# Driverless warehouse carrier with a three-shelf rack

**Who needs it, and why**
- A rental firm hires out carriers to order-picking warehouses for peak seasons.
- Units move from customer to customer and get knocked by totes, trolleys and pallets. The depot repairs them between hires.
- The same base will later carry other top modules.

**What it must do**
- Carry 1,200 kg on the base, or 200 kg spread over the rack.
- Hold two 600 × 400 mm totes, up to 400 mm high, on each shelf.
- Travel at 1.5 m/s and climb a 5% ramp at full load.
- Turn round between racks 1,400 mm apart.
- Work an 8-hour shift with a loaded rack, moving half the time.
- Show pickers a 12-inch touch screen, its middle 1,100 to 1,400 mm high.
- Be seen from every side.

**Limits**
- At most 1,200 mm long, 800 mm wide and 2,300 mm high, all included.
- At most 260 kg empty, for the depot's lift.
- At least 20 mm of ground clearance.

**Where it works**
- Dry halls at 5 to 40 °C, on sealed concrete with bumps and dips up to 5 mm.
- The firm's 48 V charging docks have two contacts, 68 mm apart and 130 mm above the floor.
- ISO 3691-4 for driverless trucks applies.

**Repair**
- One person changes a damaged lower side panel in 30 minutes with hand tools.

**Volume, cost and making**
- 300 a year.
- Factory cost at most 10,000 euros.
- We are a sheet-metal and machine shop. Tooling for the whole product must stay under 60,000 euros.
- Two fitters assemble each unit.

# The design

## Turning between racks

The carrier weighs about 235 kg empty, so I size it for 1,435 kg, or 14.1 kN. A steered wheel at one end with a fixed axle at the other would be simple. With that axle 370 mm from the middle, a rack corner sweeps a circle of about 1,850 mm, too wide for the 1,400 mm aisle. I put two driven wheels on a central cross axis instead and steer by their difference in speed. The rack's corner joints then sweep 1,201 mm. Four swivel castors steady the body.

## Keeping the drive wheels pressed down

Six wheels on a rigid frame would lose drive over a 5 mm dip. Sprung drive wheels would follow the floor, but full load needs about 4.4 kN on the two tyres. Springs set to that would lift the empty carrier, which weighs only 2.3 kN.

So on each side a steel rocker joins the drive wheel to the rear castor, and grip rises with the load. It pivots 190 mm behind the axle. Running forward, the pivots carry 340/530 of the weight and the drive tyres 210/400 of that. With the drives' own weight this makes 4.9 kN, and 4.4 kN in reverse. A 1 m/s² start takes 1,435 N plus 280 N of rolling drag, a friction of 0.39. Braking as hard down the ramp takes 1,435 + 704 − 280 = 1,859 N, or 0.42. The load's shift in braking has to be worked out too, and the tyres' grip measured.

Each rocker is 15 mm plate and swings 3 degrees on a 25 mm C45 steel pin in bronze bushes; the pin's hardening isn't specified yet. The swing moves the wheel 10 mm up or down. Polyurethane buffers end the travel.

## What the wheels must pull

The 5% ramp takes 14.1 kN × 0.05 = 704 N, and rolling 280 N: 984 N in all. Each 48 V, 1 kW servo gives 3.2 Nm. Through a 15:1 planetary wheel gearbox at 90% that is 43 Nm, so both 150 mm wheels pull 2 × 43 / 0.075 = 1,147 N. At 3,000 rpm they run at 1.57 m/s. The spring brakes hold 2 × 2.5 × 15 / 0.075 = 1,000 N, enough to park on the ramp.

The gearbox is bought, with bearings for 500 kg. An evenly loaded wheel carries 250 kg, nearly double if one side had to take the load of both pivots. Its 126 mm flange would leave 12 mm over the floor, so flange and rocker are cut flat 50 mm below the axle, which leaves 25 mm.

The castors are rated 800 kg each, so one front castor can take the load of both.

## A straight path for 1,200 kg

Six steel pads stand on the deck over six 30 mm pillars, which pass the load to a welded steel box. The pads stand 8 mm above the highest cover screws, and each has two M8 threads for a top module.

With all the load at the middle, the frame bends by 11.8 kN × 370 × 190 / 560 = 1.48 kNm. Its two 6 mm webs are notched there for the motors and only 97 mm high. Without help from the top plate they bear 1.48 kNm / 18,800 mm³ = 79 MPa. A 90 × 6 mm beam backs the deck between the middle pillars: 11.8 kN × 324 / 4 / 8,100 mm³ = 118 MPa.

At 300 a year, laser-cut plate needs no tools beyond a welding fixture, and tabs on the webs locate floor and top plate. The deck is 10 mm aluminium, 20 kg lighter than steel of that thickness.

## A rack that can be mended

A welded rack would be stiffer, but one bent post would scrap it. I use 28 mm steel pipe in bought clamps, so the depot replaces one pipe. Shelves 555 mm apart leave 517 mm over the two lower boards, and the top frame leaves 447 mm over the third. A whole shelf's 660 N on the middle of one bearer would give 660 × 680 / 4 / 649 mm³ = 173 MPa if all of the 1.2 mm wall were steel. Part of it is the plastic sleeve, so a full shelf load must be spread over two bearers or more.

The screen stands on its own aluminium mast at the rear. The two upper shelves end short and have no rear rail, which leaves a bay for it. A 200 N push at the screen's middle asks 200 × 950 / 22 / 4 = 2.2 kN of each of the mast's four M6 screws.

At the dock the scanners' rear field is open, and only the bumper guards the rear. It gives 3 mm before it switches, and at 0.1 m/s the full mass needs 15 mm more to stop. So the screen sits high on the mast's sloping top, with its lower edge 22 mm inside the bumper's face. Set 86 mm further down the slope, it would stand 20 mm outside. The middle shelf ends 10 mm short of the screen's upper edge. That leaves 821 mm up to the front posts for two totes, which take 800 mm.

## Covers on a small tooling budget

Injection moulds for metre-long covers would use up the 60,000 euros. The covers are vacuum-formed ABS. One shell gives both lower covers, and another all four parts of the upper rim. The flat end panels are laser-cut and bent hot. Only the small amber corner lenses are moulded.

The M5 cover screws sit in 6.6 mm holes. Over 20 K, ABS outgrows steel by 353 × 0.00008 × 20 = 0.6 mm at the outermost side screw, and the hole gives 0.8 mm. From 5 to 40 °C it would be 1.0 mm, so covers must be fitted at about 20 °C.

## Seeing and being seen

A groove runs round the body between lower covers and rim. Opal channels with white LEDs light it, with amber lamps at the corners. Two 270-degree safety scanners look out of it at opposite corners and together see all round. Lower down, the castors and their mountings fill the corners. The price is a scan plane more than 260 mm up.

Switch edges run along both ends, and each end has a stop button. All feed a two-channel safety controller, which has the motors brake at 1 m/s² before it takes their torque off. Two side cameras and a tilted depth camera help with navigation.

## Power and cables

At rack load, rolling takes 85 N × 1.5 m/s = 128 W, about 85 W from the battery when moving half the time. Computer, screen, safety units and lamps bring this to some 195 W, or 1.56 kWh a shift. A 48 V, 40 Ah pack holds 1.92 kWh. In lead, at 35 Wh/kg, it would weigh 55 kg instead of 19 and take the carrier to 271 kg. I choose lithium iron phosphate.

Recessed dock contacts sit in the rear panel. Cables run between the webs and through grommets, with a slack loop to each rocker. The deck has its own loom.

## Building and mending it

The frame is welded, its pivot holes are reamed in line, and it is powder-coated. Each rocker is built on the bench with motor, gearbox, wheel and castor, lifted in from below and pinned. Electrics, lamps and covers follow. Deck, mast, scanners and side cameras are also joined on the bench and go on as one, so two fitters can work side by side. The rack is added level by level.

Two lids in the deck open over battery and electronics once the bottom shelf is unclipped and its centre pipe removed. A lower side cover comes off sideways after eight screws.

## Check against the brief

- **Size:** met, at 1,055 × 725 × 2,043 mm over bumpers, screw heads and post caps.
- **Mass:** not shown yet. The estimate of 235 kg is only 25 kg under the limit, so it has to be added up part by part before release and confirmed on the scales.
- **Load:** missed until loads are kept in place. With 1,200 kg at the middle, 79 and 118 MPa stay under the steel's 235 MPa, but the notch corners, the welds under repeated loading and the pillars' 15 mm offset from the webs have yet to be worked out. A load centred behind the rocker pivots could also tip the frame. Stops on the pads must keep every load near the middle. Their places have to be worked out from the footprints of the loads, which the firm must name. The rack's 200 kg is to be tested, because the steel core of its pipes is thinner than the 1.2 mm wall.
- **Speed and ramp:** met, at 1.57 m/s and 1,147 N against 984 N.
- **Turning:** missed with the safety fields as planned. The carrier itself sweeps 1,201 mm, but the scanners also guard 150 mm round the rack's posts, which makes about 1,500 mm. Turning needs a field of its own, under (1,400 − 1,201) / 2 = 99 mm round the posts, and a speed that stops within it, to be tested with the scanners' tolerance and with the carrier off the aisle's middle.
- **Clearance:** met, at 25 mm with the rockers level and about 23 mm at the ends of their swing.
- **Totes, screen and dock:** met. The screen's middle is about 1,345 mm high, and the dock contacts sit 68 mm apart and 130 mm above the floor.
- **Seen from every side:** met by the lit groove.
- **Floor steps of 5 mm:** not shown. From rest at full load, both front castors against a sharp step need 5.05 kN × 21.8 / 45 = 2.4 kN, above the drives' peak of 2.3 kN. Larger castors or more torque must be worked out, then tested at full load.
- **5 to 40 °C:** to be tested, as the electronics have no fan.
- **Eight-hour shift:** to be tested. With 1,200 kg aboard, expect about five hours.
- **ISO 3691-4:** missed as it stands. The scanners pass over the standard's 200 mm cylinder lying on the floor, and the bumpers protect only at docking speed. Both scanners must move down until their plane lies well under 200 mm. Castors, skirts and lower covers must make room for them and their view inside the 1,201 mm sweep, so grip and tipping have to be worked out again.
- **Panel change:** to be tested.
- **Cost and tooling:** not costed, so neither limit is shown. Quotes are needed before release, also for all moulds and extrusion dies. Laser-cut plate, shared formed shells, stock pipe and bought drives help with both limits.

Other weak spots remain. Rack corners stand 15 mm beyond the bumper's corners, so the scanners must guard them. With the rack loaded only at the front and one front castor on a high spot, the drive tyre on that side has almost no grip. With it loaded only at the rear, the front castors are estimated to lift above 1.3 m/s², and a hard brake stop in reverse rocks the frame onto its buffers. Loads belong near the middle. Load sensors at the front castors and the rocker pivots must block travel otherwise, at limits to be worked out for a hard stop and for such a high spot.

## Scanners too high, frame too easily tipped

The model that follows has no low scanners, load stops, load sensors or turning field yet. They hold up its release, and so do the points above that aren't shown yet.

design.py (build123d, millimetres) builds the pieces and their assembly, and ends with product, the parts list, where each made piece names the folder of its shop programs. Part 1 of 4:

FILE: design.py
"""Driverless warehouse carrier with a three-shelf pipe rack. +x is forward, the origin lies on the floor between the drive wheels."""

import math
from functools import cache

from build123d import *


BASE = (Align.CENTER, Align.CENTER, Align.MIN)
HANG = (Align.CENTER, Align.CENTER, Align.MAX)
SIDES = (-1, 1)  # right, left
CLEAR = {3: 3.4, 4: 4.5, 5: 5.5, 6: 6.6, 8: 9, 10: 11}  # ISO 273 medium
PITCH = {3: 0.5, 4: 0.7, 5: 0.8, 6: 1, 8: 1.25, 10: 1.5}
SINK = 2.24  # ISO 10642 head over thread diameter
LEAD_IN = 1
PAYLOAD = 1200  # kg, the chassis rating; the pipe rack takes 200

# ---- Skin
BODY_L, BODY_W, BODY_R = 1000, 720, 130
COVER_T, EDGE_R = 4, 9
COVER_SHEET, RIM_SHEET, RIM_STOCK = 8, 6, 0.2  # before forming, and what is left for skimming the rim
DRAFT = 1  # the walls lean in
COVER_Z, COVER_H = 88, 172
RIM_Z, RIM_H, RIM_FLANGE = 323, 77, 60
RIM_SEAM_X, SEAM = 343, 1
RIM_RISE, RIM_RAMP = 10, (300, 335)  # raised lower edge along the sides
WAIST_L, WAIST_W, WAIST_R = 810, 570, 45
PANEL_W = 189
LOW_SCREW_H = 8
COVER_HOLE = 6.6  # wide for M5, so that the covers can be set and can grow with warmth
COVER_HOLES = [(s * x, h) for s in SIDES for x, h in ((353, 155), (334, 27), (112, LOW_SCREW_H))]
COVER_END_HOLE_Y, PANEL_HOLE_Y, PANEL_TOP_HOLE_X = 170, 70, 450
SIDE_RIM_HOLES = [(x, -312) for x in (-290, -90, 90, 290)]  # inside the rack's rails
END_RIM_HOLES = [(451, s * y) for s in SIDES for y in (125, 256)]  # inside the rack's rails, clear of the mast
SKIRT_T, SKIRT_Z, SKIRT_H = 5, 68, 36
SILL_L, SKIRT_LAP = 736, 22
LAP_HOLES = [(s * (SILL_L - SKIRT_LAP) / 2, LOW_SCREW_H) for s in SIDES]
HANGER_XS, HANGER_W, HANGER_H, WELD_TAB = (-305, -140, 140, 305), 66, 162.5, 24
BUMPER_DEEP, BUMPER_H, BUMPER_Z, BUMPER_WRAP = 32, 20, 77, 60  # it wraps so many degrees round each corner to span the body's width
BUMPER_RAIL, RAIL_BACK, RAIL_WALL, RAIL_MOUTH, BUMPER_BARB, BUMPER_FOOT = 8, 2, 1.5, 14, 0.8, 4.5
SKIRT_HOLE_YS, BUMPER_HOLE_YS, BUMPER_HOLE_ANGLE, BUMPER_LEAD_Y, LEAD_HOLE = (-120, -50, 50, 120), (-200, 0, 200), 45, -22, 10
CEILING_T, CEILING_GAP, CEILING_LAP = 3, 1, 35
CEILING_HOLES = [(s * x, t * y) for s in SIDES for t in SIDES for x, y in ((190, 315), (440, 150))]

# ---- Frame
PLATE, THICK, SLOT_PLAY = 6, 12, 0.5
FLOOR_Z, FLOOR_W, BAY_W = 44, 312, 288
TAB_XS, TAB_L = (-440, -320, -110, 110, 260, 440), 40
TOP_INSET, HATCH_W, HATCHES = 13, 272, ((-425, -280), (-245, 352))
MOTOR_GAP_W, MOTOR_GAP_Z = 116, 153
MOTOR_NOTCH_W, BOSS_NOTCH_W, KEEL_W = 96, 60, 50  # in the floor; the keel is what stays between the motors
BULKHEAD_X, OUTRIGGER_X, OUTRIGGER_Z, OUTRIGGER_KNEE_Y = -260, -135, 176, 225
END_GAP_W = 176
WING_Z, ROCKER_GAP_W, ROCKER_GAP_Z = 166, 28, 196
CHEEK_Y, CHEEK_W, CHEEK_TIP_L, CHEEK_TIP_H = 294, 150, 65, 24
WAY_Z, REAR_WAY_YS, FRONT_WAY_YS, WEB_WAY_X, WAY_D, GROMMET_BORE = 205, (-112, 112), (-90, 0), -100, 40, 32
PILLAR_D, PILLAR_SPIGOT, PILLAR_SPIGOT_L, PILLAR_THREAD_L = 30, 12, 5, 24
PILLAR_X, PILLAR_Y, BEAM_H = 350, 162, 90
PILLARS = [(x, s * PILLAR_Y) for x in (-PILLAR_X, 0, PILLAR_X) for s in SIDES]
DECK_T, DECK_INSET = 10, 11
LOAD_PAD, LOAD_PAD_PITCH = (36, 76, 15), 52
SERVICE_PITCH, SERVICE_OPENING, LID_T, LID_LAP = 350, (280, 496, 15), 4, 12  # over the drives' electrics and over the battery

# ---- Running gear
WHEEL_D, WHEEL_W, TRACK, WHEEL_RIM_D, TYRE_GRIP = 150, 60, 620, 105, 0.08
DISH_D, DISH_FLOOR_D, DISH_DEEP, HUB_PILOT = 84, 72, 12, 28
WHEEL_CUP_D, WHEEL_WEB, WHEEL_ROOT_R, WHEEL_PCD, WHEEL_BOLTS = 88, 8, 2, 44, 8
GEAR_PILOT, GEAR_FLANGE_D, GEAR_FLATS, GEAR_FLANGE_T, GEAR_PCD = 84, 126, 100, 11, 108  # the flats leave 25 over the floor
GEAR_NECK_D, GEAR_NECK, RATIO = 99, 42, 15
MOTOR_SQUARE, MOTOR_L, MOTOR_FLANGE_T = 80, 185, 10
MOTOR_PILOT, MOTOR_PCD, MOTOR_SHAFT, MOTOR_SHAFT_L, MOTOR_KEY = 70, 90, 19, 35, 6  # 80 mm servo flange with a DIN 6885 key
MOTOR_PLUGS, MOTOR_PLUG_H = (-105, -140, -170), 18  # power; encoder and brake; safe speed
SLIP = 0.04  # clearance off a shaft or pilot
CASTOR_X, CASTOR_Y, CASTOR_D, CASTOR_TRAIL = 370, 250, 100, 30
CASTOR_H, CASTOR_PLATE, CASTOR_HOLES = 135, (105, 135, 6), (80, 105)  # EN 12532 top plate
CASTOR_TREAD, CASTOR_TRACK, CASTOR_CORE_D, CASTOR_AXLE, CASTOR_PLAY, AXLE_HEAD = 38, 50, 78, 20, 0.2, (18, 8)
PIVOT_X, PIVOT_Z, ROCK = -190, 125, 3  # 10 up and down at the wheel
ROCKER_T, ROCKER_RING_R, ROCKER_BACK, ROCKER_HEEL = 15, 66, 105, 62
BOSS_D, BOSS_PLAY, BOSS_WELD_GAP = 50, 0.5, 0.4
PIN_D, PIN_OUT, PIN_IN, PIN_SLOT = 25, 14, 4, 5  # 25 f7 in H7
BUSH_D, BUSH_L, BUSH_FLANGE_D, BUSH_FLANGE_T, BUSH_GRIP = 32, 20, 39, 3.5, 0.06  # 32 s7 in H7
KEEPER_L, KEEPER_W, KEEPER_PITCH = 60, 28, 36  # DIN 15058 style
# A drive wheel that hangs at full load puts 3.7 kN on the rear buffer, which gives 2 mm or 0.6 degrees; all else on the rocker is free to 5 degrees.
BUFFER_D, BUFFER_H, BUFFER_STUD, BUFFER_ARM, BUFFER_SEAT_L = 40, 20, 20, 190, 56

# ---- Rack
PIPE_D, PIPE_WALL, CAP_GRIP = 28, 1.2, 0.5
POST_X, POST_Y = 475, 340
SHELF_Z, SHELF_PITCH, TOP_RAIL_Z = 425, 555, 2020  # the posts end 2 above the rim, whose parts slide out under them
FOOT_X = 385
BEARER_XS = ((-FOOT_X, FOOT_X), (-340, -60, 220), (-385, -150, 150))  # by shelf; the tees can be clamped anywhere along the rails, and the middle shelf passes the screen
BAY_LEVELS = (1, 2)  # these have no rear rail: frame and board end at the first bearer, and leave a bay for the mast
JOINT_T, JOINT_SLEEVE, JOINT_REACH, JOINT_SLIT = 2.5, 40, 68, 2
JOINT_BOLT_AT, JOINT_SEAT, PIPE_STOP = 26, 9, 35
SHELF_T, SHELF_NOTCH = 5, 33
CLIP_Y, CLIP_W = 170, 40
CLIP_HOLE_AT, CLIP_BOSS_H, CLIP_BARB = 28, 8, 0.7
STRAP_T, SADDLE_W, SADDLE_L, SADDLE_PITCH, PAD_W, PAD_T = 2.5, 40, 76, 56, 22, 18
STRIP_L, STRIP_W, STRIP_T, STRIP_PITCH = 200, 12, 3, 250
CARTON = (335, 535, 340)
CARTONS = [(-244, -42, 0, 0), (94, -42, 0, 0), (-144, -42, 1, 0), (292, 40, 1, 0)]  # x, y, shelf, turn

# ---- Mast and the picker's screen
MAST_X, MAST_W, MAST_D, MAST_R, MAST_L = -437, 220, 44, 12, 913  # its length is taken to the middle of its mitred top
MAST_WALL, MAST_GAP, MAST_THREAD_L = 3, 2, 23
PORT_YS, PORT_D, PORT_MOUTH = (55, 102), 12, 60  # screw ports for M6 in the webs and edges, open over so many degrees
MAST_WAY_Y, MAST_WAY_D, MAST_WAY_BORE, SCREEN_GROMMET_D, SCREEN_GROMMET_F = 78, 20, 15, 25, 2  # the grommets pass a USB-C plug
SCREEN_W, SCREEN_H, SCREEN_R, SCREEN_T, SCREEN_EDGE_R = 320, 220, 18, 32, 6
SCREEN_TILT, SCREEN_DROP = 30, -24  # its lean from upright, and how far its middle lies down the slope from the mast's: above it, so that the lower edge stays 22 inside the rear bumper's face
BEZEL_T, BEZEL_SHEET, BEZEL_GAP, BEZEL_PLAY, BEZEL_WINDOW, BEZEL_HOLE_Z, BEZEL_HOLE_PITCH = 3, 4, 0.5, 0.15, (266, 168, 6), 16, 120
BACK_FLANGE_L, BACK_FLANGE_H = 150, 25
VENT, VENT_PITCH, VENTS, VENT_AT = (36, 3), 9, 21, 70
KNEE_T, KNEE_W, KNEE_REACH, KNEE_LEG, KNEE_HOLE_PITCH, KNEE_HOLE_Z = 4, 90, 28, 98, (60, 32), -70  # the screen's bracket
DISPLAY, DISPLAY_GLASS_T = (278, 184, 10), 2  # 12.1 inch, 16:10
DISPLAY_HOLE_PITCH, DISPLAY_BOSS_D, DISPLAY_THREAD_L, DISPLAY_DRIVER, DISPLAY_PLUG = (256, 140), 9, 8, (180, 160, 6), (12, 7, 8)

# ---- Lights and sensors
DIFFUSER_T, DIFFUSER_H = 3, 76.5
DIFFUSER_FOOT, DIFFUSER_BACK, DIFFUSER_HOLE_AT = 34, 19, 28
SIDE_DIFFUSER_HOLES, END_DIFFUSER_HOLES, DIFFUSER_HOLE = (-300, 0, 300), (-190, 190), 5.2
PCB_T = 1.6
LAMP_PITCH, LAMP_L, LAMP_W, LAMP_Z = 240, 239.6, 30, 20
LAMP_PLUG_X, LAMP_PLUG_Y, LAMP_PLUG_H, LAMP_MOUTH = 80, 6.5, 5.5, 4.4  # JST PH sockets that face along the board
LENS_DRAFT, LENS_GAP = 1, 0.5
LENS_ROOT_R, LENS_RETURN, LENS_SHUT_OFF = 1.2, 2, 5  # the edges of its open back lean by so many degrees
LENS_WALL, LENS_FENCE, LENS_BOSS_H, LENS_HOLES = 2.2, 30, 6, ((10, 31), (31, 10))
AMBER_EDGE, AMBER_R, AMBER_PLUG = 4.5, 40, (12, 12)
SCANNER_AT, SCANNER_Z = (434, 294), 356
SCANNER_W, SCANNER_BODY_H, SCANNER_HEAD_D, SCANNER_HEAD_H = 60, 56, 54, 34
SCANNER_HOLES, SCANNER_DECK_HOLES = ((18, 0), (-14, -18), (-14, 18)), ((-52, 0), (-76, 0))
SCANNER_PLUGS = [(-46, y, -10) for y in (-9, 9)]  # M12
SCANNER_BRACKET_T, SCANNER_WEB_AT, SCANNER_FLANGE_TO, ACCESS_D = 3, -36, -86, 10
BRACKET_T, BRACKET_W, BRACKET_REACH, BRACKET_HOLES = 2, 84, 36, ((-32, -24), (32, -24))
CLINCH_D, CLINCH_H, CLINCH_HOLE, CLINCH_SHANK = 8.7, 2, 6.4, 0.9  # M5 self-clinching nut
STOP_X, STOP_Z, STOP_HEAD, STOP_WINDOW = 467, 362, 40, (76, 48)  # room for the fingers that twist it free
STOP_D, STOP_HOLE, STOP_COLLAR, STOP_NECK, STOP_DEEP, STOP_BLOCK_L, STOP_TRAVEL = 22, 22.3, 29.5, 13, 47, 38, 5  # IEC 60947-5-1 panel hole
STOP_BLOCK_PITCH, STOP_ENTRY_AT, STOP_ENTRY_L = 10, 8, 6
EYE_Y, EYE_Z, EYE_D, EYE_L, EYE_WINDOW = 342, 349, 14, 19, 16
EYE_CASE, EYE_PITCH = (40, 22, 24), 30
POCKET_W, POCKET_H, POCKET_AT, POCKET_ROOF, POCKET_FACE, POCKET_TILT = 150, 80, 64, 33, 31, 25
POCKET_WALL, POCKET_SHEET, POCKET_R, POCKET_DRAFT, POCKET_FLANGE = 3, 4, 4, 3, 175
DEPTH_CAMERA, DEPTH_PITCH, DEPTH_WINDOW = (110, 25, 25), 98, (84, 18)
GRILLE, GRILLE_AT, GRILLE_PITCH = (84, 44, 1.5), (-38, 39), 73
SPEAKER_MOUTH, SPEAKER = (62, 32), (82, 40, 24)

# ---- Rear panel
ISOLATOR_AT, ISOLATOR_D, ISOLATOR_PLATE, ISOLATOR_PLATE_T, ISOLATOR_PITCH, ISOLATOR_DEEP, ISOLATOR_POLES = (-48, 102), 44, 60, 10, 46, 52, 24
KNOB_D, KNOB_SUNK = 42, 6
INLET_AT, INLET_D, INLET_DEEP, INLET_NUT_H = (14, 102), 25, 38, 5
INLET_PILOTS, INLET_LEADS = ((-3, -7), (3, -7)), {"power": (-4, 0), "pilot": (6, 0)}
BUTTON_ATS, BUTTON_D, BUTTON_CAP, BUTTON_DEEP, BUTTON_NUT_AT = ((60, 119), (60, 85)), 19, 14.5, 37, 2
CHARGE_H, CHARGE_BLOCK, CHARGE_SCREW_PITCH, CHARGE_THREAD_L, CHARGE_WINDOW = 42, (160, 40, 16), 144, 14, (124, 32, 8)
CONTACT, CONTACT_R, CONTACT_PITCH, CONTACT_SUNK, CONTACT_PLAY, CONTACT_SCREW_PITCH = (50, 26, 8), 5, 68, 10, 0.3, 38
LUG_T, LUG_REACH, LUG_L, LUG_WINDOW, LUG_WASHER = 1.5, 12, 20, (28, 16, 5), (14, 6.4, 1.5)  # DIN 6796 washer, pressed flat

# ---- Electrics
BATTERY, BATTERY_X, BOX_T, BOX_H = (240, 250, 203.5), 185, 3, 50
HANDLE_PITCH, HANDLE_D, HANDLE_ROOM, HANDLE_BEND = 140, 16, (120, 40), 20  # the room under each bar takes a gloved hand
BATTERY_PLUGS = {"plus": (-8, 158), "minus": (8, 158), "data": (-26, 158)}
BATTERY_STRAP_W, BATTERY_STRAP_PITCH, BATTERY_PAD_T, BATTERY_PAD_R = 60, 320, 8, 5  # the sponge pad is squeezed by a third
EAR_T, EAR_L, EAR_HOLE_AT, PLUG_H = 3, 11, 6, 10
REAR_LEDGE, FRONT_LEDGE_Y, CONVERTER_X, CONTROL_X = (-175, 193), 210, 103, 240
CONTROL, CONTROL_PITCH, STANDOFF_L, STANDOFF_STUD = (120, 70), (110, 60), 8, 6
CONTROL_PLUGS = {"supply": (-51, 12), "safety": (-51, -12), "serial": (-18, -28), "white 1": (24, -28), "white 2": (38, -28),
                 "amber 1": (-18, 28), "amber 2": (36, 28), "amber 3": (18, 28), "amber 4": (0, 28)}
RESISTOR_AT = (170, 150)
LOOM_X, LOOM_YS, LOOM_Y, LOOM_XS = 380, (90, -90), 262, (230, 60)
STOP_SLACK = ((378, 0), (378, 60), (338, 60), (338, -20), (383, -20))
SCREEN_SLACK = ((-255, 100), (-320, 100), (-385, 125))
SCANNER_SLACK = (((368, (330, 240), (330, 200), (378, 195)), (346, (350, 305), (309, 305), (309, 210))),  # by scanner and plug: the height of a lead's loop, and its corners
                 ((346, (355, 202), (310, 202), (310, 270)), (368, (335, 265), (330, 200), (378, 195))))
LOOM_D, LOOM_CLIP_T, LOOM_CLIP_W, LOOM_LEGS_T, LOOM_SCREW_AT = 10, 1.2, 10, 2.6, 13


def rows(apart, pitch, *names):
    """Two rows of named sockets along a lid."""
    return {name: (s * apart / 2, pitch * (k - (len(row) - 1) / 2)) for s, row in zip(SIDES, names) for k, name in enumerate(row)}


# Cased units: size, screws along each ear, and the sockets on the lid
CASES = {
    "Servo driver": ((95, 106, 42), (-30, 30), {"plus": (-32, -30), "minus": (-16, -30), "motor": (0, 14), "feedback": (0, 36), "resistor": (-16, 36),
                                                "safe": (32, -36), "can": (32, -16), "can out": (32, 4)}),
    "Contactor": ((52, 56, 58), (0,), {"in": (0, -15), "out": (0, 15), "coil": (17, 0)}),
    "Converter": ((62, 100, 30), (0,), {"in": (0, -36), "out": (0, 18), "out 2": (0, 36)}),
    "Fuse holder": ((36, 84, 30), (0,), {"in": (0, -30), "out": (0, 0), "charge": (0, 30)}),
    "Bus block": ((60, 100, 36), (0,), {"minus": (-16, -30), "charge minus": (-16, -10), "feed": (-16, 10), "tap 12": (-16, 40),
                                        "drives minus": (16, -40), "drives": (16, -20), "tap 24": (16, 40)}),
    "Branch block": ((60, 70, 36), (0,), {"in": (-19, -22), "minus": (-19, 22), "plus 1": (3, -22), "minus 1": (19, -22), "plus 2": (3, 22), "minus 2": (19, 22)}),
    "Charge diode": ((60, 36, 30), (0,), {"minus out": (-20, -9), "minus in": (0, -9), "in": (20, -9), "out": (20, 9), "inlet": (0, 9), "dock": (-20, 9)}),
    "Inertial sensor": ((40, 34, 20), (0,), {"data": (-10, 0)}),
    "Braking resistor": ((40, 110, 20), (0,), {"lead": (0, -42)}),
    "Computer": ((100, 200, 48), (-30, 30), {"screen": (0, -80), **rows(56, 30, ("left eye", "sound", "depth", "network", "supply"), ("can", "inertial", "safety", "right eye", "serial"))}),
    "Safety controller": ((90, 210, 48), (-30, 30), {"pilot": (0, -77), **rows(48, 22, ("coil 3", "dock", "coil 2", "coil 1", "safe 2", "safe 1", "speed 1", "speed 2", "link"),
                                                                               ("bumper 2", "button 2", "button 1", "stop 2", "scanner 2", "stop 1", "scanner 1", "bumper 1", "supply"))}),
    "Router": ((70, 100, 28), (0,), {"supply": (0, -33), "network": (0, -11), "scanner 2": (0, 11), "scanner 1": (0, 33)}),
}
ANTENNAS, ANTENNA_L = ((-24, -34), (-24, 34)), 66

# ---- Sizes that follow
LEAN = math.radians(DRAFT)
TOP_Z = COVER_Z + COVER_H - COVER_T
WEB_TOP = TOP_Z - PLATE
WEB_Y = BAY_W / 2 + PLATE
DECK_TOP = RIM_Z + RIM_H - COVER_T
DECK_Z = DECK_TOP - DECK_T
PILLAR_L = DECK_Z - TOP_Z
CEILING_Z = RIM_Z + RIM_RISE
SPACER_L = DECK_Z - CEILING_Z - CEILING_T
SKIRT_INSET = COVER_T + 0.3
SKIRT_X = BODY_L / 2 - SKIRT_INSET
END_X = SKIRT_X - SKIRT_T
SKIRT_R = BODY_R - SKIRT_INSET
SKIRT_STRAIGHT = BODY_W / 2 - BODY_R - SKIRT_T
WELD_TAB_H = (WEB_TOP - COVER_Z + (COVER_T + SKIRT_T) * math.sin(LEAN)) / math.cos(LEAN) - WELD_TAB / 2
HANGER_HOLES = [(x, WELD_TAB_H) for x in HANGER_XS]
REAR_PANEL_HOLES = [(s * (END_GAP_W - WELD_TAB) / 2, WELD_TAB_H) for s in SIDES]
AXLE_Z = WHEEL_D / 2
GEAR_Y = CASTOR_Y + ROCKER_T / 2
WHEEL_SEAT = (TRACK - WHEEL_W) / 2 - GEAR_Y
WHEEL_CUP_L = WHEEL_W - DISH_DEEP - WHEEL_WEB
HUB_FACE = WHEEL_SEAT + WHEEL_CUP_L
BOSS_L = CHEEK_Y - WEB_Y - 2 * (BUSH_FLANGE_T + BOSS_PLAY)
BOSS_Y = (CHEEK_Y + WEB_Y) / 2
PIN_L = CHEEK_Y + THICK + PIN_OUT - BAY_W / 2 + PIN_IN
KEEPER_Z = PIVOT_Z + PIN_D / 2 - PIN_SLOT + KEEPER_W / 2
SEAT_TOP = CASTOR_H + THICK
LEVELS = [SHELF_Z + k * SHELF_PITCH for k in range(3)] + [TOP_RAIL_Z]
PIPE_R = PIPE_D / 2
JOINT_R = PIPE_R + JOINT_T
POST_L = TOP_RAIL_Z - SHELF_Z + JOINT_SLEEVE
LONG_RAIL_L, CROSS_RAIL_L, SPINE_L = (2 * (half - PIPE_STOP) for half in (POST_X, POST_Y, FOOT_X))
FOOT_Y = POST_Y - JOINT_REACH - SADDLE_W / 2 - 1  # next to the tees, which stop the rack sideways
SIDE_DIFFUSER_L, END_DIFFUSER_L = WAIST_L - 2 * WAIST_R, WAIST_W - 2 * WAIST_R
REAR_PIPE_XS = [xs[0] if level in BAY_LEVELS else -POST_X for level, xs in enumerate(BEARER_XS)]
DISPLAY_Z = SCREEN_T - BEZEL_T - BEZEL_GAP - DISPLAY_GLASS_T - DISPLAY[2]


# ---- Places
def grid(dx, dy):
    return [(s * dx / 2, t * dy / 2) for s in SIDES for t in SIDES]


def pair(dx):
    return [(s * dx / 2, 0) for s in SIDES]


def ring(d, count, start=0):
    return [(d / 2 * math.cos(a), d / 2 * math.sin(a)) for a in (math.radians(start + 360 * k / count) for k in range(count))]


def on(frames, points, z=0, turn=Location()):
    """The points of a pattern, at height z in each of the frames."""
    return [frame * Pos(x, y, z) * turn for frame in frames for x, y in points]


def plan(places):
    return [(p.position.X, p.position.Y) for p in places]


def ear_holes(name):
    (_, length, _), xs, _ = CASES[name]
    return [(x, s * (length / 2 + EAR_HOLE_AT)) for x in xs for s in SIDES]


FLIP = Rot(180, 0, 0)
UPRIGHT = Rot(90, 0, 0)  # x along the body, y up, z to the right
ACROSS = Rot(0, 0, 90) * UPRIGHT  # x to the left, y up, z forward
BOTH = [Location(), Rot(0, 0, 180)]  # right and left, or front and rear
SIDE_WALL = Pos(0, -BODY_W / 2) * Rot(90 - DRAFT, 0, 0)
END_WALL = Rot(0, 0, 90) * Pos(0, -BODY_L / 2) * Rot(90 - DRAFT, 0, 0)
COVER_HOLE_PLACES = on([SIDE_WALL], COVER_HOLES) + [t * END_WALL * Pos(s * COVER_END_HOLE_Y, LOW_SCREW_H) for t, s in zip(BOTH, SIDES)]
PANEL_HOLES = [(s * PANEL_HOLE_Y, LOW_SCREW_H) for s in SIDES]
PANEL_TOP_HOLES = [(PANEL_TOP_HOLE_X, s * PANEL_HOLE_Y) for s in SIDES]
COVERS = [Pos(Z=COVER_Z) * t for t in BOTH]
FRONT, REAR = (c * END_WALL for c in COVERS)
ENDS = [t * Pos(SKIRT_X, 0, BUMPER_Z) * ACROSS for t in BOTH]
BUMPER_HOLES = [Pos(y, 0) for y in BUMPER_HOLE_YS] + [Pos(s * SKIRT_STRAIGHT, 0, -SKIRT_R) * Rot(0, s * BUMPER_HOLE_ANGLE, 0) * Pos(Z=SKIRT_R) for s in SIDES]
SILLS = [c * SIDE_WALL for c in COVERS]
WELD_TABS = on(SILLS, HANGER_HOLES, -COVER_T - SKIRT_T - PLATE) + on([REAR], REAR_PANEL_HOLES, -COVER_T - PLATE)


def outward(x, y, z):
    """Right and left of the body, with z pointing out and y up."""
    return [Pos(x, s * y, z) * t * UPRIGHT for s, t in zip(SIDES, BOTH)]


AXLES = outward(0, GEAR_Y, AXLE_Z)
GEAR_HOLES = [(x, y) for x, y in ring(GEAR_PCD, 8) if abs(y) < GEAR_FLATS / 2]
GEAR_BOLTS = len(GEAR_HOLES)
MOTORS = [a * Pos(Z=-GEAR_NECK) for a in AXLES]
WHEELS = [a * Pos(Z=WHEEL_SEAT) for a in AXLES]
CHEEKS = outward(PIVOT_X, CHEEK_Y, 0)
BOSSES = outward(PIVOT_X, BOSS_Y, PIVOT_Z)
ROCKERS = [Pos(0, s * CASTOR_Y + ROCKER_T / 2, AXLE_Z) * UPRIGHT for s in SIDES]
# In a rocker, front and rear: each seat leans by the travel, so that its buffer meets the top plate with its whole face
BUFFER_SEATS = [Pos(PIVOT_X, PIVOT_Z - AXLE_Z, ROCKER_T / 2) * Rot(0, 0, s * ROCK) * Pos(-s * BUFFER_ARM, WEB_TOP - BUFFER_H - PIVOT_Z) * Rot(-90, 0, 0) for s in SIDES]
KEEPERS = [c * Pos(0, KEEPER_Z, THICK) for c in CHEEKS]
CASTORS = [Pos(e * CASTOR_X, s * CASTOR_Y, CASTOR_H) for e in SIDES for s in SIDES]  # the rear pair rides on the rockers
CASTOR_AXLES = [c * Pos(CASTOR_TRAIL, 0, CASTOR_D / 2 - CASTOR_H) * UPRIGHT for c in CASTORS]
CASTOR_WHEELS = [a * Pos(Z=s * CASTOR_TRACK / 2) for a in CASTOR_AXLES for s in SIDES]
GROMMETS = [Pos(x, y, WAY_Z) * ACROSS for x, ys in ((BULKHEAD_X, REAR_WAY_YS), (CASTOR_X, FRONT_WAY_YS)) for y in ys] + outward(WEB_WAY_X, WEB_Y - PLATE / 2, WAY_Z)

SIDE_DIFFUSERS = [t * Pos(0, -WAIST_W / 2, TOP_Z) for t in BOTH]
END_DIFFUSERS = [t * Rot(0, 0, 90) * Pos(0, -WAIST_L / 2, TOP_Z) for t in BOTH]
DIFFUSER_HOLES = on(SIDE_DIFFUSERS, [(x, DIFFUSER_HOLE_AT) for x in SIDE_DIFFUSER_HOLES], DIFFUSER_T) + on(END_DIFFUSERS, [(x, DIFFUSER_HOLE_AT) for x in END_DIFFUSER_HOLES], DIFFUSER_T)
LAMPS = [d * Pos(k * LAMP_PITCH, DIFFUSER_BACK, LAMP_Z + LAMP_W / 2) * UPRIGHT
         for side, end in zip(SIDE_DIFFUSERS, END_DIFFUSERS) for d, ks in ((side, (-1, 0, 1)), (end, (-0.5, 0.5))) for k in ks]
QUARTERS = [(-1, -1, 0), (1, -1, 90), (1, 1, 180), (-1, 1, 270)]
LENSES = [Pos(s * SIDE_DIFFUSER_L / 2, t * END_DIFFUSER_L / 2, TOP_Z) * Rot(0, 0, a + 180) for s, t, a in QUARTERS]
SCANNERS = [t * Pos(*SCANNER_AT, SCANNER_Z) * Rot(0, 0, 45) for t in BOTH]
STOPS = [t * Pos(STOP_X, 0, STOP_Z) * ACROSS for t in BOTH]
STOP_BLOCKS = [stop * Rot(0, 0, 90) for stop in STOPS]  # they lie level, so that the wires enter from the sides
EYES = outward(0, EYE_Y, EYE_Z)
# Scanners, stop buttons and side cameras are changed with rack, deck and ceiling in place: unclip the bottom shelf, take out a rim's four screws and slide it off.
# Each bracket is screwed from the top of the deck, clear of the rack's pipes, and then slides out over the ceiling on the slack of its leads.
# The mast stands on the rear stop's screws: that button is unclipped from its contacts and taken out of its bracket in place.
SCANNER_BRACKETS = [scanner * Rot(0, 0, 45) for scanner in SCANNERS]  # their flanges lie along the ends, between bearer and rail
BRACKET_NUTS = [p * Pos(x, DECK_Z - BRACKET_T - p.position.Z, z) * UPRIGHT for p in STOPS + EYES for x, z in BRACKET_HOLES]
SCANNER_NUTS = on(SCANNER_BRACKETS, SCANNER_DECK_HOLES, DECK_Z - SCANNER_BRACKET_T - SCANNER_Z, FLIP)
CAMERA_FACE = Pos(0, POCKET_AT + POCKET_H, -POCKET_ROOF) * Rot(POCKET_TILT, 0, 0) * Pos(0, -POCKET_FACE / 2)
DEPTH_PLACE = FRONT * CAMERA_FACE * Pos(Z=-POCKET_WALL)
GRILLE_PLACE = FRONT * Pos(*GRILLE_AT)
ISOLATOR = REAR * Pos(*ISOLATOR_AT, -COVER_T)
INLET = REAR * Pos(*INLET_AT)
BUTTONS = on([REAR], BUTTON_ATS)
CHARGER = REAR * Pos(0, CHARGE_H, -COVER_T - CHARGE_BLOCK[2])
CONTACTS = on([CHARGER], pair(CONTACT_PITCH), CHARGE_BLOCK[2] - CONTACT_SUNK)
LUGS = on(CONTACTS, [(-LUG_REACH / 2, 0)], 0, FLIP)
LOAD_PADS = on([Pos(Z=DECK_TOP)], PILLARS)
LIDS = on([Pos(Z=DECK_TOP)], pair(SERVICE_PITCH))
LID_HOLES = grid(160, SERVICE_OPENING[1] + 2 * LID_LAP)
LOOM_CLIPS = on(BOTH, [(LOOM_X, y) for y in LOOM_YS], DECK_Z, FLIP) + on(BOTH, [(x, -LOOM_Y) for x in LOOM_XS], DECK_Z, Rot(0, 0, -90) * FLIP)

BATTERY_PLACE = Pos(BATTERY_X, 0, FLOOR_Z + BOX_T)
BATTERY_STRAP_HOLES = [(BATTERY_X, s * BATTERY_STRAP_PITCH / 2) for s in SIDES]
CONTROL_PLACE = Pos(CONTROL_X, -FRONT_LEDGE_Y, TOP_Z + STANDOFF_L)
ON_LEDGE = Pos(Z=TOP_Z) * Rot(0, 0, -90)
REAR_BAY = BOTH[1] * Pos(PLATE / 2 - BULKHEAD_X, 0) * ACROSS  # the pivot bulkhead's rear face: x to the right, y up, z backward
# No unit covers another. Those on the floor and the ledges lie under the service lids, those on the bulkhead face the rear panel.
FLOOR_UNITS = {"Servo driver": [Pos(-116, s * 71, FLOOR_Z) for s in SIDES], "Contactor": [Pos(-205, y, FLOOR_Z) for y in (-95, -8)],
               "Branch block": [Pos(-205, 85, FLOOR_Z)], "Inertial sensor": [Pos(-47, 0, FLOOR_Z)]}
LEDGE_UNITS = {"Safety controller": [Pos(REAR_LEDGE[0], -REAR_LEDGE[1]) * ON_LEDGE], "Computer": [Pos(*REAR_LEDGE) * ON_LEDGE],
               "Converter": [Pos(CONVERTER_X, s * FRONT_LEDGE_Y) * ON_LEDGE for s in SIDES], "Router": [Pos(CONTROL_X, FRONT_LEDGE_Y) * ON_LEDGE]}
BULKHEAD_UNITS = {name: [REAR_BAY * Pos(x, y)] for name, x, y in (("Fuse holder", -66, 168), ("Bus block", -14, 180), ("Contactor", 52, 208), ("Charge diode", 52, 130))}
RESISTORS = [p * Rot(0, 0, s * 90) for p, s in zip(outward(RESISTOR_AT[0], WEB_Y, RESISTOR_AT[1]), SIDES)]
UNITS = {**FLOOR_UNITS, **LEDGE_UNITS, **BULKHEAD_UNITS, "Contactor": FLOOR_UNITS["Contactor"] + BULKHEAD_UNITS["Contactor"], "Braking resistor": RESISTORS}
FLOOR_SCREWS, LEDGE_SCREWS, BULKHEAD_SCREWS = ([p for name, places in units.items() for p in on(places, ear_holes(name), EAR_T)] for units in (FLOOR_UNITS, LEDGE_UNITS, BULKHEAD_UNITS))
RESISTOR_SCREWS = on(RESISTORS, ear_holes("Braking resistor"), EAR_T)

POSTS = [Pos(s * POST_X, t * POST_Y) * Rot(0, 0, a) for s, t, a in QUARTERS]
NODES = {(level, k): Pos(Z=z) * post for level, z in enumerate(LEVELS) for k, post in enumerate(POSTS)}  # where a level meets a post
BAY_NODES = [(level, k) for level in BAY_LEVELS for k in (0, 3)]  # a long rail ends here in a tee
CORNER_NODES = [node for node in NODES if node not in BAY_NODES]
LONG_RAIL_NODES, END_RAIL_NODES = [(level, k) for level, k in NODES if k % 2 == 0], [(level, k) for level, k in CORNER_NODES if k % 2]
CORNERS, LONG_RAILS, END_RAILS = ([NODES[node] for node in nodes] for nodes in (CORNER_NODES, LONG_RAIL_NODES, END_RAIL_NODES))
CORNER_BOLTS = [Pos(JOINT_BOLT_AT, 0) * UPRIGHT, Pos(0, JOINT_BOLT_AT) * Rot(0, -90, 0)]
IN_ARM = Pos(PIPE_STOP, 0) * Rot(0, 90, 0)  # a pipe in a joint's arm
TEES = [Pos(x, s * POST_Y, z) * Rot(0, 0, -s * 90) for z, xs in zip(LEVELS, BEARER_XS) for x in xs for s in SIDES]
SPINE_TEES = [t * Pos(-FOOT_X, 0, SHELF_Z) for t in BOTH]
POST_TEES = [Pos(-POST_X, s * POST_Y, LEVELS[level]) * Rot(-s * 90, 0, 0) for level in BAY_LEVELS for s in SIDES]
ALL_TEES = TEES + SPINE_TEES + POST_TEES
FEET = [Pos(x, y, SHELF_Z) for x, y in grid(2 * FOOT_X, 2 * FOOT_Y)]
SHELVES = [Pos(Z=z + JOINT_R) for z in LEVELS[:3]]
STRIPS = [[shelf * Pos(x, 0) * Rot(0, 0, 90) * Pos(*at) for x in xs for at in ([(0, 0)] if x == rear else pair(STRIP_PITCH))]
          for shelf, xs, rear in zip(SHELVES, BEARER_XS, REAR_PIPE_XS)]  # by shelf; a bearer that takes clips has one strip between them
STRIPS[0] += on(SHELVES[:1], pair(STRIP_PITCH))  # on the spine
CLIPS = [Pos(x, s * CLIP_Y, z) * t for z, rear in zip(LEVELS, REAR_PIPE_XS) for x, t in zip((rear, POST_X), BOTH) for s in SIDES]
SHELF_HOLES = [[(x, s * CLIP_Y) for x in (rear + CLIP_HOLE_AT, POST_X - CLIP_HOLE_AT) for s in SIDES] for rear in REAR_PIPE_XS]

MAST = Pos(MAST_X, 0, DECK_TOP)
MAST_PORTS = [(0, s * y) for y in PORT_YS for s in SIDES]
MAST_TOP = MAST * Pos(Z=MAST_L)
MITRE = Rot(0, 0, -90) * Rot(90 - SCREEN_TILT, 0, 0)  # at the mast's top: x to the right, y up the slope, z toward the picker
KNEE_WALL_HOLES = on([Pos(-MAST_D / 2, 0, KNEE_HOLE_Z) * BOTH[1] * ACROSS], grid(*KNEE_HOLE_PITCH))
KNEE_TOP_HOLES = on([MITRE], grid(*KNEE_HOLE_PITCH), BRACKET_T)
SCREEN = MAST_TOP * MITRE * Pos(0, -SCREEN_DROP)
SCREEN_WAY = (-MAST_WAY_Y, SCREEN_DROP)
BEZEL_WALLS = [t * Rot(0, 0, 90) * Pos(0, -SCREEN_W / 2) * Rot(90 - DRAFT, 0, 0) for t in BOTH]
BEZEL_HOLES = on(BEZEL_WALLS, [(x, BEZEL_HOLE_Z) for x, _ in pair(BEZEL_HOLE_PITCH)])
BEZEL_NUTS = [SCREEN * hole * Pos(Z=-BEZEL_T - BEZEL_PLAY - BRACKET_T) * FLIP for hole in BEZEL_HOLES]


# ---- Features that many pieces share
def span(x0, x1, y0, y1, radius=0, mode=Mode.ADD):
    """A rectangle between its edges, in the open sketch."""
    with Locations(((x0 + x1) / 2, (y0 + y1) / 2)):
        if radius:
            RectangleRounded(abs(x1 - x0), abs(y1 - y0), radius, mode=mode)
        else:
            Rectangle(abs(x1 - x0), abs(y1 - y0), mode=mode)


def holes(points, d):
    """Round holes in the open sketch."""
    with Locations(*points):
        Circle(d / 2, mode=Mode.SUBTRACT)


def bores(places, d, depth):
    """Holes in the open part, so deep either side of each place."""
    with Locations(*places):
        Cylinder(d / 2, 2 * depth, mode=Mode.SUBTRACT)


def countersinks(points, z, size):
    with Locations(*[(x, y, z) for x, y in points]):
        CounterSinkHole(CLEAR[size] / 2, SINK * size / 2, counter_sink_angle=90)


def round_step(d, z0, z1, mode=Mode.ADD):
    """A diameter from z0 to z1, in the open part."""
    with Locations((0, 0, (z0 + z1) / 2)):
        Cylinder(d / 2, abs(z1 - z0), mode=mode)


def body_outline(inset, mode=Mode.ADD):
    RectangleRounded(BODY_L - 2 * inset, BODY_W - 2 * inset, BODY_R - inset, mode=mode)


def bent(plane, points, t, r):
    """The section of a sheet whose middle runs through the points, with inner radius r at each bend."""
    line = [Vector(*p) for p in points]
    ways = [(b - a).normalized() for a, b in zip(line, line[1:])]
    lefts = [Vector(-w.Y, w.X) for w in ways]
    shifts = [(a + b) * (t / 2 / (1 + a.dot(b))) for a, b in zip(lefts[:1] + lefts, lefts + lefts[-1:])]
    with BuildSketch(plane) as section:
        Polygon(*[p - s for p, s in zip(line, shifts)], *[p + s for p, s in zip(line, shifts)][::-1], align=None)
        for p, s, a, b in zip(line[1:], shifts[1:], ways, ways[1:]):
            inside = s * math.copysign(1, a.cross(b).Z)
            fillet(section.vertices().sort_by_distance(p + inside)[0], r)
            fillet(section.vertices().sort_by_distance(p - inside)[0], r + t)
    return section.sketch


def sleeve(outer, inner, z0, z1, edge=0):
    with BuildPart() as piece:
        round_step(outer, z0, z1)
        round_step(inner, z0, z1, Mode.SUBTRACT)
        if edge:
            chamfer(piece.edges().filter_by(GeomType.CIRCLE), edge)
    return piece.part


# ---- Covers
def skin(height, inset=0, below=0):
    """The body's outer form, standing on z = 0; with inset, the room inside a wall that thick."""
    with BuildPart() as form:
        with BuildSketch(Plane.XY.offset(-below)):
            body_outline(inset - below * math.tan(LEAN))
        extrude(amount=below + height - inset, taper=DRAFT)
        fillet(form.edges().group_by(Axis.Z)[-1], EDGE_R - inset)
    return form.part


def make_lower_cover():
    with BuildPart() as cover:
        add(skin(COVER_H))
        add(skin(COVER_H, COVER_T, 1), mode=Mode.SUBTRACT)
        with BuildSketch():
            RectangleRounded(WAIST_L + 2 * SEAM, WAIST_W + 2 * SEAM, WAIST_R + SEAM)
        extrude(amount=COVER_H, mode=Mode.SUBTRACT)
        split(bisect_by=Plane.XZ.offset(PANEL_W / 2 + SEAM))
        bores(COVER_HOLE_PLACES, COVER_HOLE, 2 * COVER_T)
    return cover.part


@cache
def rim_ring():
    with BuildPart() as rim:
        add(skin(RIM_H))
        add(skin(RIM_H, COVER_T, 1), mode=Mode.SUBTRACT)
        with BuildSketch():
            body_outline(RIM_FLANGE)
        extrude(amount=RIM_H, mode=Mode.SUBTRACT)
    return rim.part


def make_side_rim():
    with BuildPart() as rim:
        add(rim_ring())
        with BuildSketch():
            span(SEAM - RIM_SEAM_X, RIM_SEAM_X - SEAM, -BODY_W, 0)
        extrude(amount=RIM_H, mode=Mode.INTERSECT)
        with BuildSketch(Plane.XZ):
            Polygon((-RIM_RAMP[1], 0), (RIM_RAMP[1], 0), (RIM_RAMP[0], RIM_RISE), (-RIM_RAMP[0], RIM_RISE), align=None)
            with Locations((0, EYE_Z - RIM_Z)):
                Circle(EYE_WINDOW / 2)
        extrude(amount=BODY_W, mode=Mode.SUBTRACT)
        bores([(x, y, RIM_H) for x, y in SIDE_RIM_HOLES], COVER_HOLE, COVER_T)
    return rim.part


def make_end_rim():
    with BuildPart() as rim:
        add(rim_ring())
        split(bisect_by=Plane.YZ.offset(RIM_SEAM_X))
        with BuildSketch(Plane(END_WALL * Pos(0, STOP_Z - RIM_Z))):
            SlotOverall(*STOP_WINDOW)
        extrude(amount=2 * COVER_T, both=True, mode=Mode.SUBTRACT)
        bores([(x, y, RIM_H) for x, y in END_RIM_HOLES], COVER_HOLE, COVER_T)
    return rim.part


def rim_notch():
    half = MAST_W / 2 + SEAM
    with BuildSketch() as notch:
        span(-MAST_X - MAST_D / 2, -MAST_X + MAST_D / 2 + SEAM, -half, half, MAST_R + SEAM)
    return notch.sketch


def make_rear_rim():
    """An end rim whose flange is notched round the mast."""
    with BuildPart() as rim:
        add(make_end_rim())
        extrude(rim_notch(), RIM_H, mode=Mode.SUBTRACT)
    return rim.part


def make_ceiling():
    """The white roof of the lit groove."""
    with BuildPart() as ceiling:
        with BuildSketch():
            body_outline(COVER_T + CEILING_GAP)
            RectangleRounded(WAIST_L - 2 * CEILING_LAP, WAIST_W - 2 * CEILING_LAP, WAIST_R, mode=Mode.SUBTRACT)
            with Locations(*[s * Pos(Z=-SCANNER_Z) for s in SCANNERS]):
                half = SCANNER_W / 2 + CEILING_GAP
                span(-half, SCANNER_W, -half, half, 8, Mode.SUBTRACT)
            holes(CEILING_HOLES, CLEAR[4])
        extrude(amount=CEILING_T)
    return ceiling.part


def wall_angle(depth, t, foot, top, reach):
    """An angle whose leg lies that deep behind a leaning wall, and whose level flange ends at height top."""
    middle = depth + t / 2
    knee = (top - t / 2 + middle * math.sin(LEAN)) / math.cos(LEAN)
    return bent(Plane.YZ, [(foot, -middle), (knee, -middle), (knee + reach * math.sin(LEAN), -middle - reach * math.cos(LEAN))], t, EDGE_R - COVER_T)


def end_panel():
    reach = (BODY_L - WAIST_L) / 2 - SEAM - COVER_T / 2 - COVER_H * math.tan(LEAN)
    with BuildPart() as panel:
        extrude(wall_angle(0, COVER_T, 0, COVER_H, reach), PANEL_W / 2, both=True)
        bores(PANEL_HOLES, COVER_HOLE, COVER_T)
    return panel.part


def make_front_panel():
    with BuildPart() as panel:
        add(end_panel())
        with BuildSketch():
            span(-POCKET_W / 2, POCKET_W / 2, POCKET_AT, POCKET_AT + POCKET_H, POCKET_R)
            with Locations(GRILLE_AT):
                RectangleRounded(*SPEAKER_MOUTH, 6)
        extrude(amount=-COVER_T, mode=Mode.SUBTRACT)
        bores(on([END_WALL.inverse()], PANEL_TOP_HOLES, COVER_H), COVER_HOLE, 2 * COVER_T)
        bores(on([Pos(*GRILLE_AT)], pair(GRILLE_PITCH)), CLEAR[3], COVER_T)
    return panel.part


def make_rear_panel():  # it comes off to reach the fuses
    with BuildPart() as panel:
        add(end_panel())
        bores(REAR_PANEL_HOLES, COVER_HOLE, COVER_T)
        with Locations(ISOLATOR_AT):
            bores([(0, 0)], ISOLATOR_D + 1, COVER_T)
            bores(grid(ISOLATOR_PITCH, ISOLATOR_PITCH), CLEAR[4], COVER_T)
        bores([INLET_AT], INLET_D + 0.3, COVER_T)
        bores(BUTTON_ATS, BUTTON_D + 0.3, COVER_T)
        with BuildSketch():
            with Locations((0, CHARGE_H)):
                RectangleRounded(*CHARGE_WINDOW)
        extrude(amount=-COVER_T, mode=Mode.SUBTRACT)
        bores(on([Pos(0, CHARGE_H)], pair(CHARGE_SCREW_PITCH)), CLEAR[4], COVER_T)
    return panel.part


def pocket_form(wall):
    """A wedge of room behind the front panel, grown by a wall: the depth camera looks out of its upper face, down along the ramp."""
    top, deepest = POCKET_AT + POCKET_H, (CAMERA_FACE * Pos(0, -POCKET_FACE / 2)).position
    grown = wall + (POCKET_R + COVER_T) * math.tan(math.radians(POCKET_DRAFT))
    ramp = Vector(0, POCKET_AT, -COVER_T - POCKET_WALL) - deepest
    with BuildPart() as form:
        with BuildSketch(Plane.XY.offset(POCKET_R)):
            span(-POCKET_W / 2 - grown, POCKET_W / 2 + grown, POCKET_AT - grown, top + grown)
        extrude(amount=-POCKET_H, taper=POCKET_DRAFT)
        for floor in (Plane(CAMERA_FACE), Plane(deepest, z_dir=ramp.cross(Vector(1, 0, 0)))):
            split(bisect_by=floor.offset(-wall))
        fillet(form.edges(), POCKET_R + wall)
        split(bisect_by=Plane.XY.offset(-COVER_T), keep=Keep.BOTTOM)
    return form.part


def make_camera_pocket():
    with BuildPart() as pocket:
        add(pocket_form(POCKET_WALL))
        with BuildSketch(Plane.XY.offset(-COVER_T)):
            span(-POCKET_FLANGE / 2, POCKET_FLANGE / 2, POCKET_AT - POCKET_WALL - 1, POCKET_AT + POCKET_H + POCKET_WALL + 1)
        extrude(amount=-POCKET_WALL)
        add(pocket_form(0), mode=Mode.SUBTRACT)
        with BuildSketch(Plane(CAMERA_FACE.position)):
            SlotOverall(*DEPTH_WINDOW)
        extrude(amount=DEPTH_WINDOW[1], both=True, mode=Mode.SUBTRACT)
        bores(on([CAMERA_FACE], pair(DEPTH_PITCH)), CLEAR[3], POCKET_WALL + 1)
    return pocket.part

def make_grille():
    with BuildPart() as grille:
        with BuildSketch():
            RectangleRounded(*GRILLE[:2], 4)
            with GridLocations(0, 6, 1, 5):
                SlotOverall(SPEAKER_MOUTH[0] - 6, 2, mode=Mode.SUBTRACT)
            holes(pair(GRILLE_PITCH), CLEAR[3])
        extrude(amount=GRILLE[2])
    return grille.part


def make_side_skirt():
    """A sill on four hangers; it takes the six side screws of a lower cover, and unscrews from the side to free the wheel."""
    foot = SKIRT_Z - COVER_Z
    with BuildPart() as skirt:
        with BuildSketch(Plane.XY.offset(-COVER_T)):
            span(-SILL_L / 2, SILL_L / 2, foot, HANGER_H, 3)
            for a, b in zip(HANGER_XS, HANGER_XS[1:]):
                span(a + HANGER_W / 2, b - HANGER_W / 2, foot + SKIRT_H, 2 * COVER_H, 12, Mode.SUBTRACT)
            holes(COVER_HOLES, 5)
        extrude(amount=-SKIRT_T)
        countersinks(LAP_HOLES + HANGER_HOLES, -COVER_T, 5)
    return skirt.part


def make_end_skirt():
    """Carries a bumper; its tails lap behind the two sills."""
    middle, tail = SKIRT_STRAIGHT + SKIRT_R - SKIRT_T / 2, SILL_L / 2 - SKIRT_LAP - SKIRT_X
    screws_z = (FRONT * Pos(0, LOW_SCREW_H, -COVER_T - SKIRT_T / 2)).position.Z - BUMPER_Z
    with BuildPart() as skirt:
        corners = [(tail, -middle), (-SKIRT_T / 2, -middle), (-SKIRT_T / 2, middle), (tail, middle)]
        extrude(bent(Plane.XY.offset(SKIRT_Z - BUMPER_Z), corners, SKIRT_T, SKIRT_R - SKIRT_T), SKIRT_H, dir=(0, 0, 1))
        with Locations(ACROSS):
            countersinks([(y, 0) for y in SKIRT_HOLE_YS], 0, 5)
            bores(BUMPER_HOLES, 4, SKIRT_T + 1)
            bores([(BUMPER_LEAD_Y, 0)], LEAD_HOLE, SKIRT_T)
            bores([(y, screws_z) for y, _ in pair(2 * PANEL_HOLE_Y) + pair(2 * COVER_END_HOLE_Y)], 5, SKIRT_T)
        bores(outward(tail + SKIRT_LAP / 2, middle, screws_z - SKIRT_T * math.sin(LEAN)), 5, SKIRT_T)
    return skirt.part


# ---- Frame
def tab_slots():
    with Locations(*[(x, s * (WEB_Y - PLATE / 2)) for x in TAB_XS for s in SIDES]):
        Rectangle(TAB_L + SLOT_PLAY, PLATE + SLOT_PLAY, mode=Mode.SUBTRACT)


def make_floor():
    with BuildPart() as floor:
        with BuildSketch():
            RectangleRounded(2 * END_X, FLOOR_W, 5)
            for s in SIDES:  # each motor swings free over a notch, and comes up through it, as its pivot boss does
                span(-MOTOR_NOTCH_W / 2, MOTOR_NOTCH_W / 2, s * KEEL_W / 2, s * FLOOR_W, 10, Mode.SUBTRACT)
                span(PIVOT_X - BOSS_NOTCH_W / 2, PIVOT_X + BOSS_NOTCH_W / 2, s * WEB_Y, s * FLOOR_W, 3, Mode.SUBTRACT)
            tab_slots()
            holes(plan(FLOOR_SCREWS), 4)
        extrude(amount=PLATE)
    return floor.part


def make_web():
    with BuildPart() as web:
        with BuildSketch():
            span(-END_X, END_X, FLOOR_Z, WEB_TOP)
            for x in TAB_XS:
                span(x - TAB_L / 2, x + TAB_L / 2, FLOOR_Z - PLATE + 1, TOP_Z - 1)
            span(-MOTOR_GAP_W / 2, MOTOR_GAP_W / 2, 0, MOTOR_GAP_Z, 15, Mode.SUBTRACT)
            for x, z in ((BULKHEAD_X, WING_Z), (CASTOR_X, SEAT_TOP)):  # the bulkheads' wings drop in here
                span(x - (PLATE + SLOT_PLAY) / 2, x + (PLATE + SLOT_PLAY) / 2, z, TOP_Z, mode=Mode.SUBTRACT)
            holes([(PIVOT_X, PIVOT_Z)], PIN_D)
            holes([(WEB_WAY_X, WAY_Z)], WAY_D)
            holes([(p.position.X, p.position.Z) for p in RESISTOR_SCREWS[:2]], 4)
        extrude(amount=PLATE)
    return web.part


def bulkhead_outline(wing_z, wing_y, way_ys):
    span(-BAY_W / 2, BAY_W / 2, FLOOR_Z, WEB_TOP)
    span(-wing_y, wing_y, wing_z, WEB_TOP)
    holes([(y, WAY_Z) for y in way_ys], WAY_D)


def make_pivot_bulkhead():
    with BuildPart() as plate:
        with BuildSketch():
            bulkhead_outline(WING_Z, CHEEK_Y, REAR_WAY_YS)
            for s in SIDES:
                span(s * CASTOR_Y - ROCKER_GAP_W / 2, s * CASTOR_Y + ROCKER_GAP_W / 2, 0, ROCKER_GAP_Z, 8, Mode.SUBTRACT)
            holes([(p.position.Y, p.position.Z) for p in BULKHEAD_SCREWS], 4)
        extrude(amount=PLATE)
    return plate.part


def make_castor_bulkhead():
    with BuildPart() as plate:
        with BuildSketch():
            bulkhead_outline(SEAT_TOP, CASTOR_Y + CASTOR_HOLES[1] / 2, FRONT_WAY_YS)
        extrude(amount=PLATE)
    return plate.part


def make_end_wall():
    with BuildPart() as wall:
        with BuildSketch():
            span(-BAY_W / 2, BAY_W / 2, FLOOR_Z, WEB_TOP)
            span(-END_GAP_W / 2, END_GAP_W / 2, COVER_Z + 2, 2 * TOP_Z, 8, Mode.SUBTRACT)
            holes([(y, BUMPER_Z) for y in SKIRT_HOLE_YS], 5)
            holes([(0, BUMPER_Z), (BUMPER_LEAD_Y, BUMPER_Z)], LEAD_HOLE)
        extrude(amount=PLATE)
    return wall.part


def make_top_plate():
    with BuildPart() as top:
        with BuildSketch():
            body_outline(TOP_INSET)
            for x0, x1 in HATCHES:
                span(x0, x1, -HATCH_W / 2, HATCH_W / 2, 10, Mode.SUBTRACT)
            tab_slots()
            holes(PILLARS, PILLAR_SPIGOT + SLOT_PLAY)
            holes(plan(on(LENSES, LENS_HOLES) + on([CONTROL_PLACE], grid(*CONTROL_PITCH))), 3)
            holes(plan(DIFFUSER_HOLES + LEDGE_SCREWS), 4)
            holes(PANEL_TOP_HOLES, 5)
            holes(BATTERY_STRAP_HOLES, 6)
        extrude(amount=PLATE)
    return top.part


def make_outrigger():
    """Carries a cheek ahead of the pivot, as the pivot bulkhead's wing does behind it."""
    with BuildPart() as outrigger:
        with BuildSketch() as outline:
            knee = (OUTRIGGER_KNEE_Y, OUTRIGGER_Z)
            Polygon((WEB_Y, FLOOR_Z), (FLOOR_W / 2, FLOOR_Z), knee, (CHEEK_Y, OUTRIGGER_Z), (CHEEK_Y, WEB_TOP), (WEB_Y, WEB_TOP), align=None)
            fillet(outline.vertices().sort_by_distance(knee)[0], 15)
        extrude(amount=PLATE)
    return outrigger.part


def make_cheek():
    """It bears the outer end of a pivot pin, and its two arms back the top plate where the buffers strike."""
    nose, tip = KEEPER_L / 2, BUFFER_ARM + BUFFER_D / 2
    half = [(nose, PIVOT_Z - nose), (CHEEK_W / 2, WING_Z), (tip - CHEEK_TIP_L, WEB_TOP - CHEEK_TIP_H), (tip, WEB_TOP - CHEEK_TIP_H), (tip, WEB_TOP)]
    with BuildPart() as cheek:
        with BuildSketch() as outline:
            Polygon(*half, *[(-x, z) for x, z in half[::-1]], align=None)
            fillet(outline.vertices().filter_by_position(Axis.Y, 0, WEB_TOP - 1), 10)
            holes([(0, PIVOT_Z)], PIN_D)
            holes([(s * KEEPER_PITCH / 2, KEEPER_Z) for s in SIDES], 6)
        extrude(amount=THICK)
    return cheek.part


def make_weld_tab():
    """Takes a screw of a sill or of the rear panel."""
    with BuildPart() as tab:
        with BuildSketch():
            Rectangle(WELD_TAB, WELD_TAB)
            holes([(0, 0)], 5)
        extrude(amount=PLATE)
    return tab.part


def castor_plate(inboard):
    with BuildPart() as plate:
        with BuildSketch():
            span(-CASTOR_PLATE[0] / 2, CASTOR_PLATE[0] / 2, -CASTOR_PLATE[1] / 2, inboard, 3)
            holes(grid(*CASTOR_HOLES), 10)
        extrude(amount=THICK)
    return plate.part


def make_castor_seat():
    return castor_plate(CASTOR_Y - WEB_Y)


def make_castor_pad():
    return castor_plate(CASTOR_PLATE[1] / 2)


def make_pillar():
    with BuildPart() as pillar:
        round_step(PILLAR_D, 0, PILLAR_L)
        round_step(PILLAR_SPIGOT, -PILLAR_SPIGOT_L, 0)
        rims = pillar.edges().filter_by(GeomType.CIRCLE).sort_by(Axis.Z)
        chamfer([rims[0], rims[-1]], LEAD_IN)
        round_step(10, PILLAR_L - PILLAR_THREAD_L, PILLAR_L, Mode.SUBTRACT)
        round_step(10 - PITCH[10], PILLAR_L - PILLAR_THREAD_L - 5, PILLAR_L, Mode.SUBTRACT)
    return pillar.part


def make_deck_beam():
    """Between the middle pillars, under the deck's middle strip: 1,200 kg at its centre gives 120 MPa."""
    with BuildPart() as beam:
        with BuildSketch():
            span(PILLAR_D / 2 - PILLAR_Y, PILLAR_Y - PILLAR_D / 2, -BEAM_H, 0)
        extrude(amount=PLATE)
    return beam.part


def make_deck():
    with BuildPart() as deck:
        with BuildSketch():
            body_outline(DECK_INSET)
            with Locations(*plan(LIDS)):
                RectangleRounded(*SERVICE_OPENING, mode=Mode.SUBTRACT)
            holes(CEILING_HOLES + plan(on(LOOM_CLIPS, [(LOOM_SCREW_AT, 0)])), 4)
            holes(plan(on(BOTH, SIDE_RIM_HOLES + END_RIM_HOLES) + on(LIDS, LID_HOLES)), 5)
            holes(plan(on(FEET, pair(SADDLE_PITCH))), 6)
            holes(PILLARS, CLEAR[10])
            holes(plan(on([MAST], MAST_PORTS)), CLEAR[6])
            holes([(MAST_X, MAST_WAY_Y)], MAST_WAY_D)
            holes(plan(on(SCANNERS, SCANNER_HOLES)), ACCESS_D)  # for the scanners' screws and their key; the end rims cover them
        extrude(amount=DECK_T)
        countersinks(plan(BRACKET_NUTS + SCANNER_NUTS), DECK_T, 5)
    return deck.part


def make_load_pad():
    """Over each pillar, higher than rim, lids and their screws. The two M8 threads take a top module, or eye bolts to lift the robot."""
    with BuildPart() as pad:
        with BuildSketch():
            RectangleRounded(*LOAD_PAD[:2], 6)
            holes([(0, s * LOAD_PAD_PITCH / 2) for s in SIDES], 8)
        extrude(amount=LOAD_PAD[2])
        countersinks([(0, 0)], LOAD_PAD[2], 10)
    return pad.part


def make_service_lid():
    """With the bottom shelf unclipped and its spine off, the battery and each unit under a lid lift straight out."""
    length, width, corner = SERVICE_OPENING
    with BuildPart() as lid:
        with BuildSketch():
            RectangleRounded(length + 2 * LID_LAP, width + 4 * LID_LAP, corner)
            holes(LID_HOLES, CLEAR[5])
        extrude(amount=LID_T)
    return lid.part


def make_battery_box():
    """A pan with open corners; the pack stands between its bends."""
    x, y = (size / 2 + 1.5 * BOX_T for size in BATTERY[:2])
    with BuildPart() as box:
        for plane, half, length in ((Plane.XZ, x, BATTERY[1]), (Plane.YZ, y, BATTERY[0])):
            section = bent(plane, [(-half, BOX_H), (-half, BOX_T / 2), (half, BOX_T / 2), (half, BOX_H)], BOX_T, BOX_T)
            extrude(section, length / 2 - BOX_T, both=True)
    return box.part
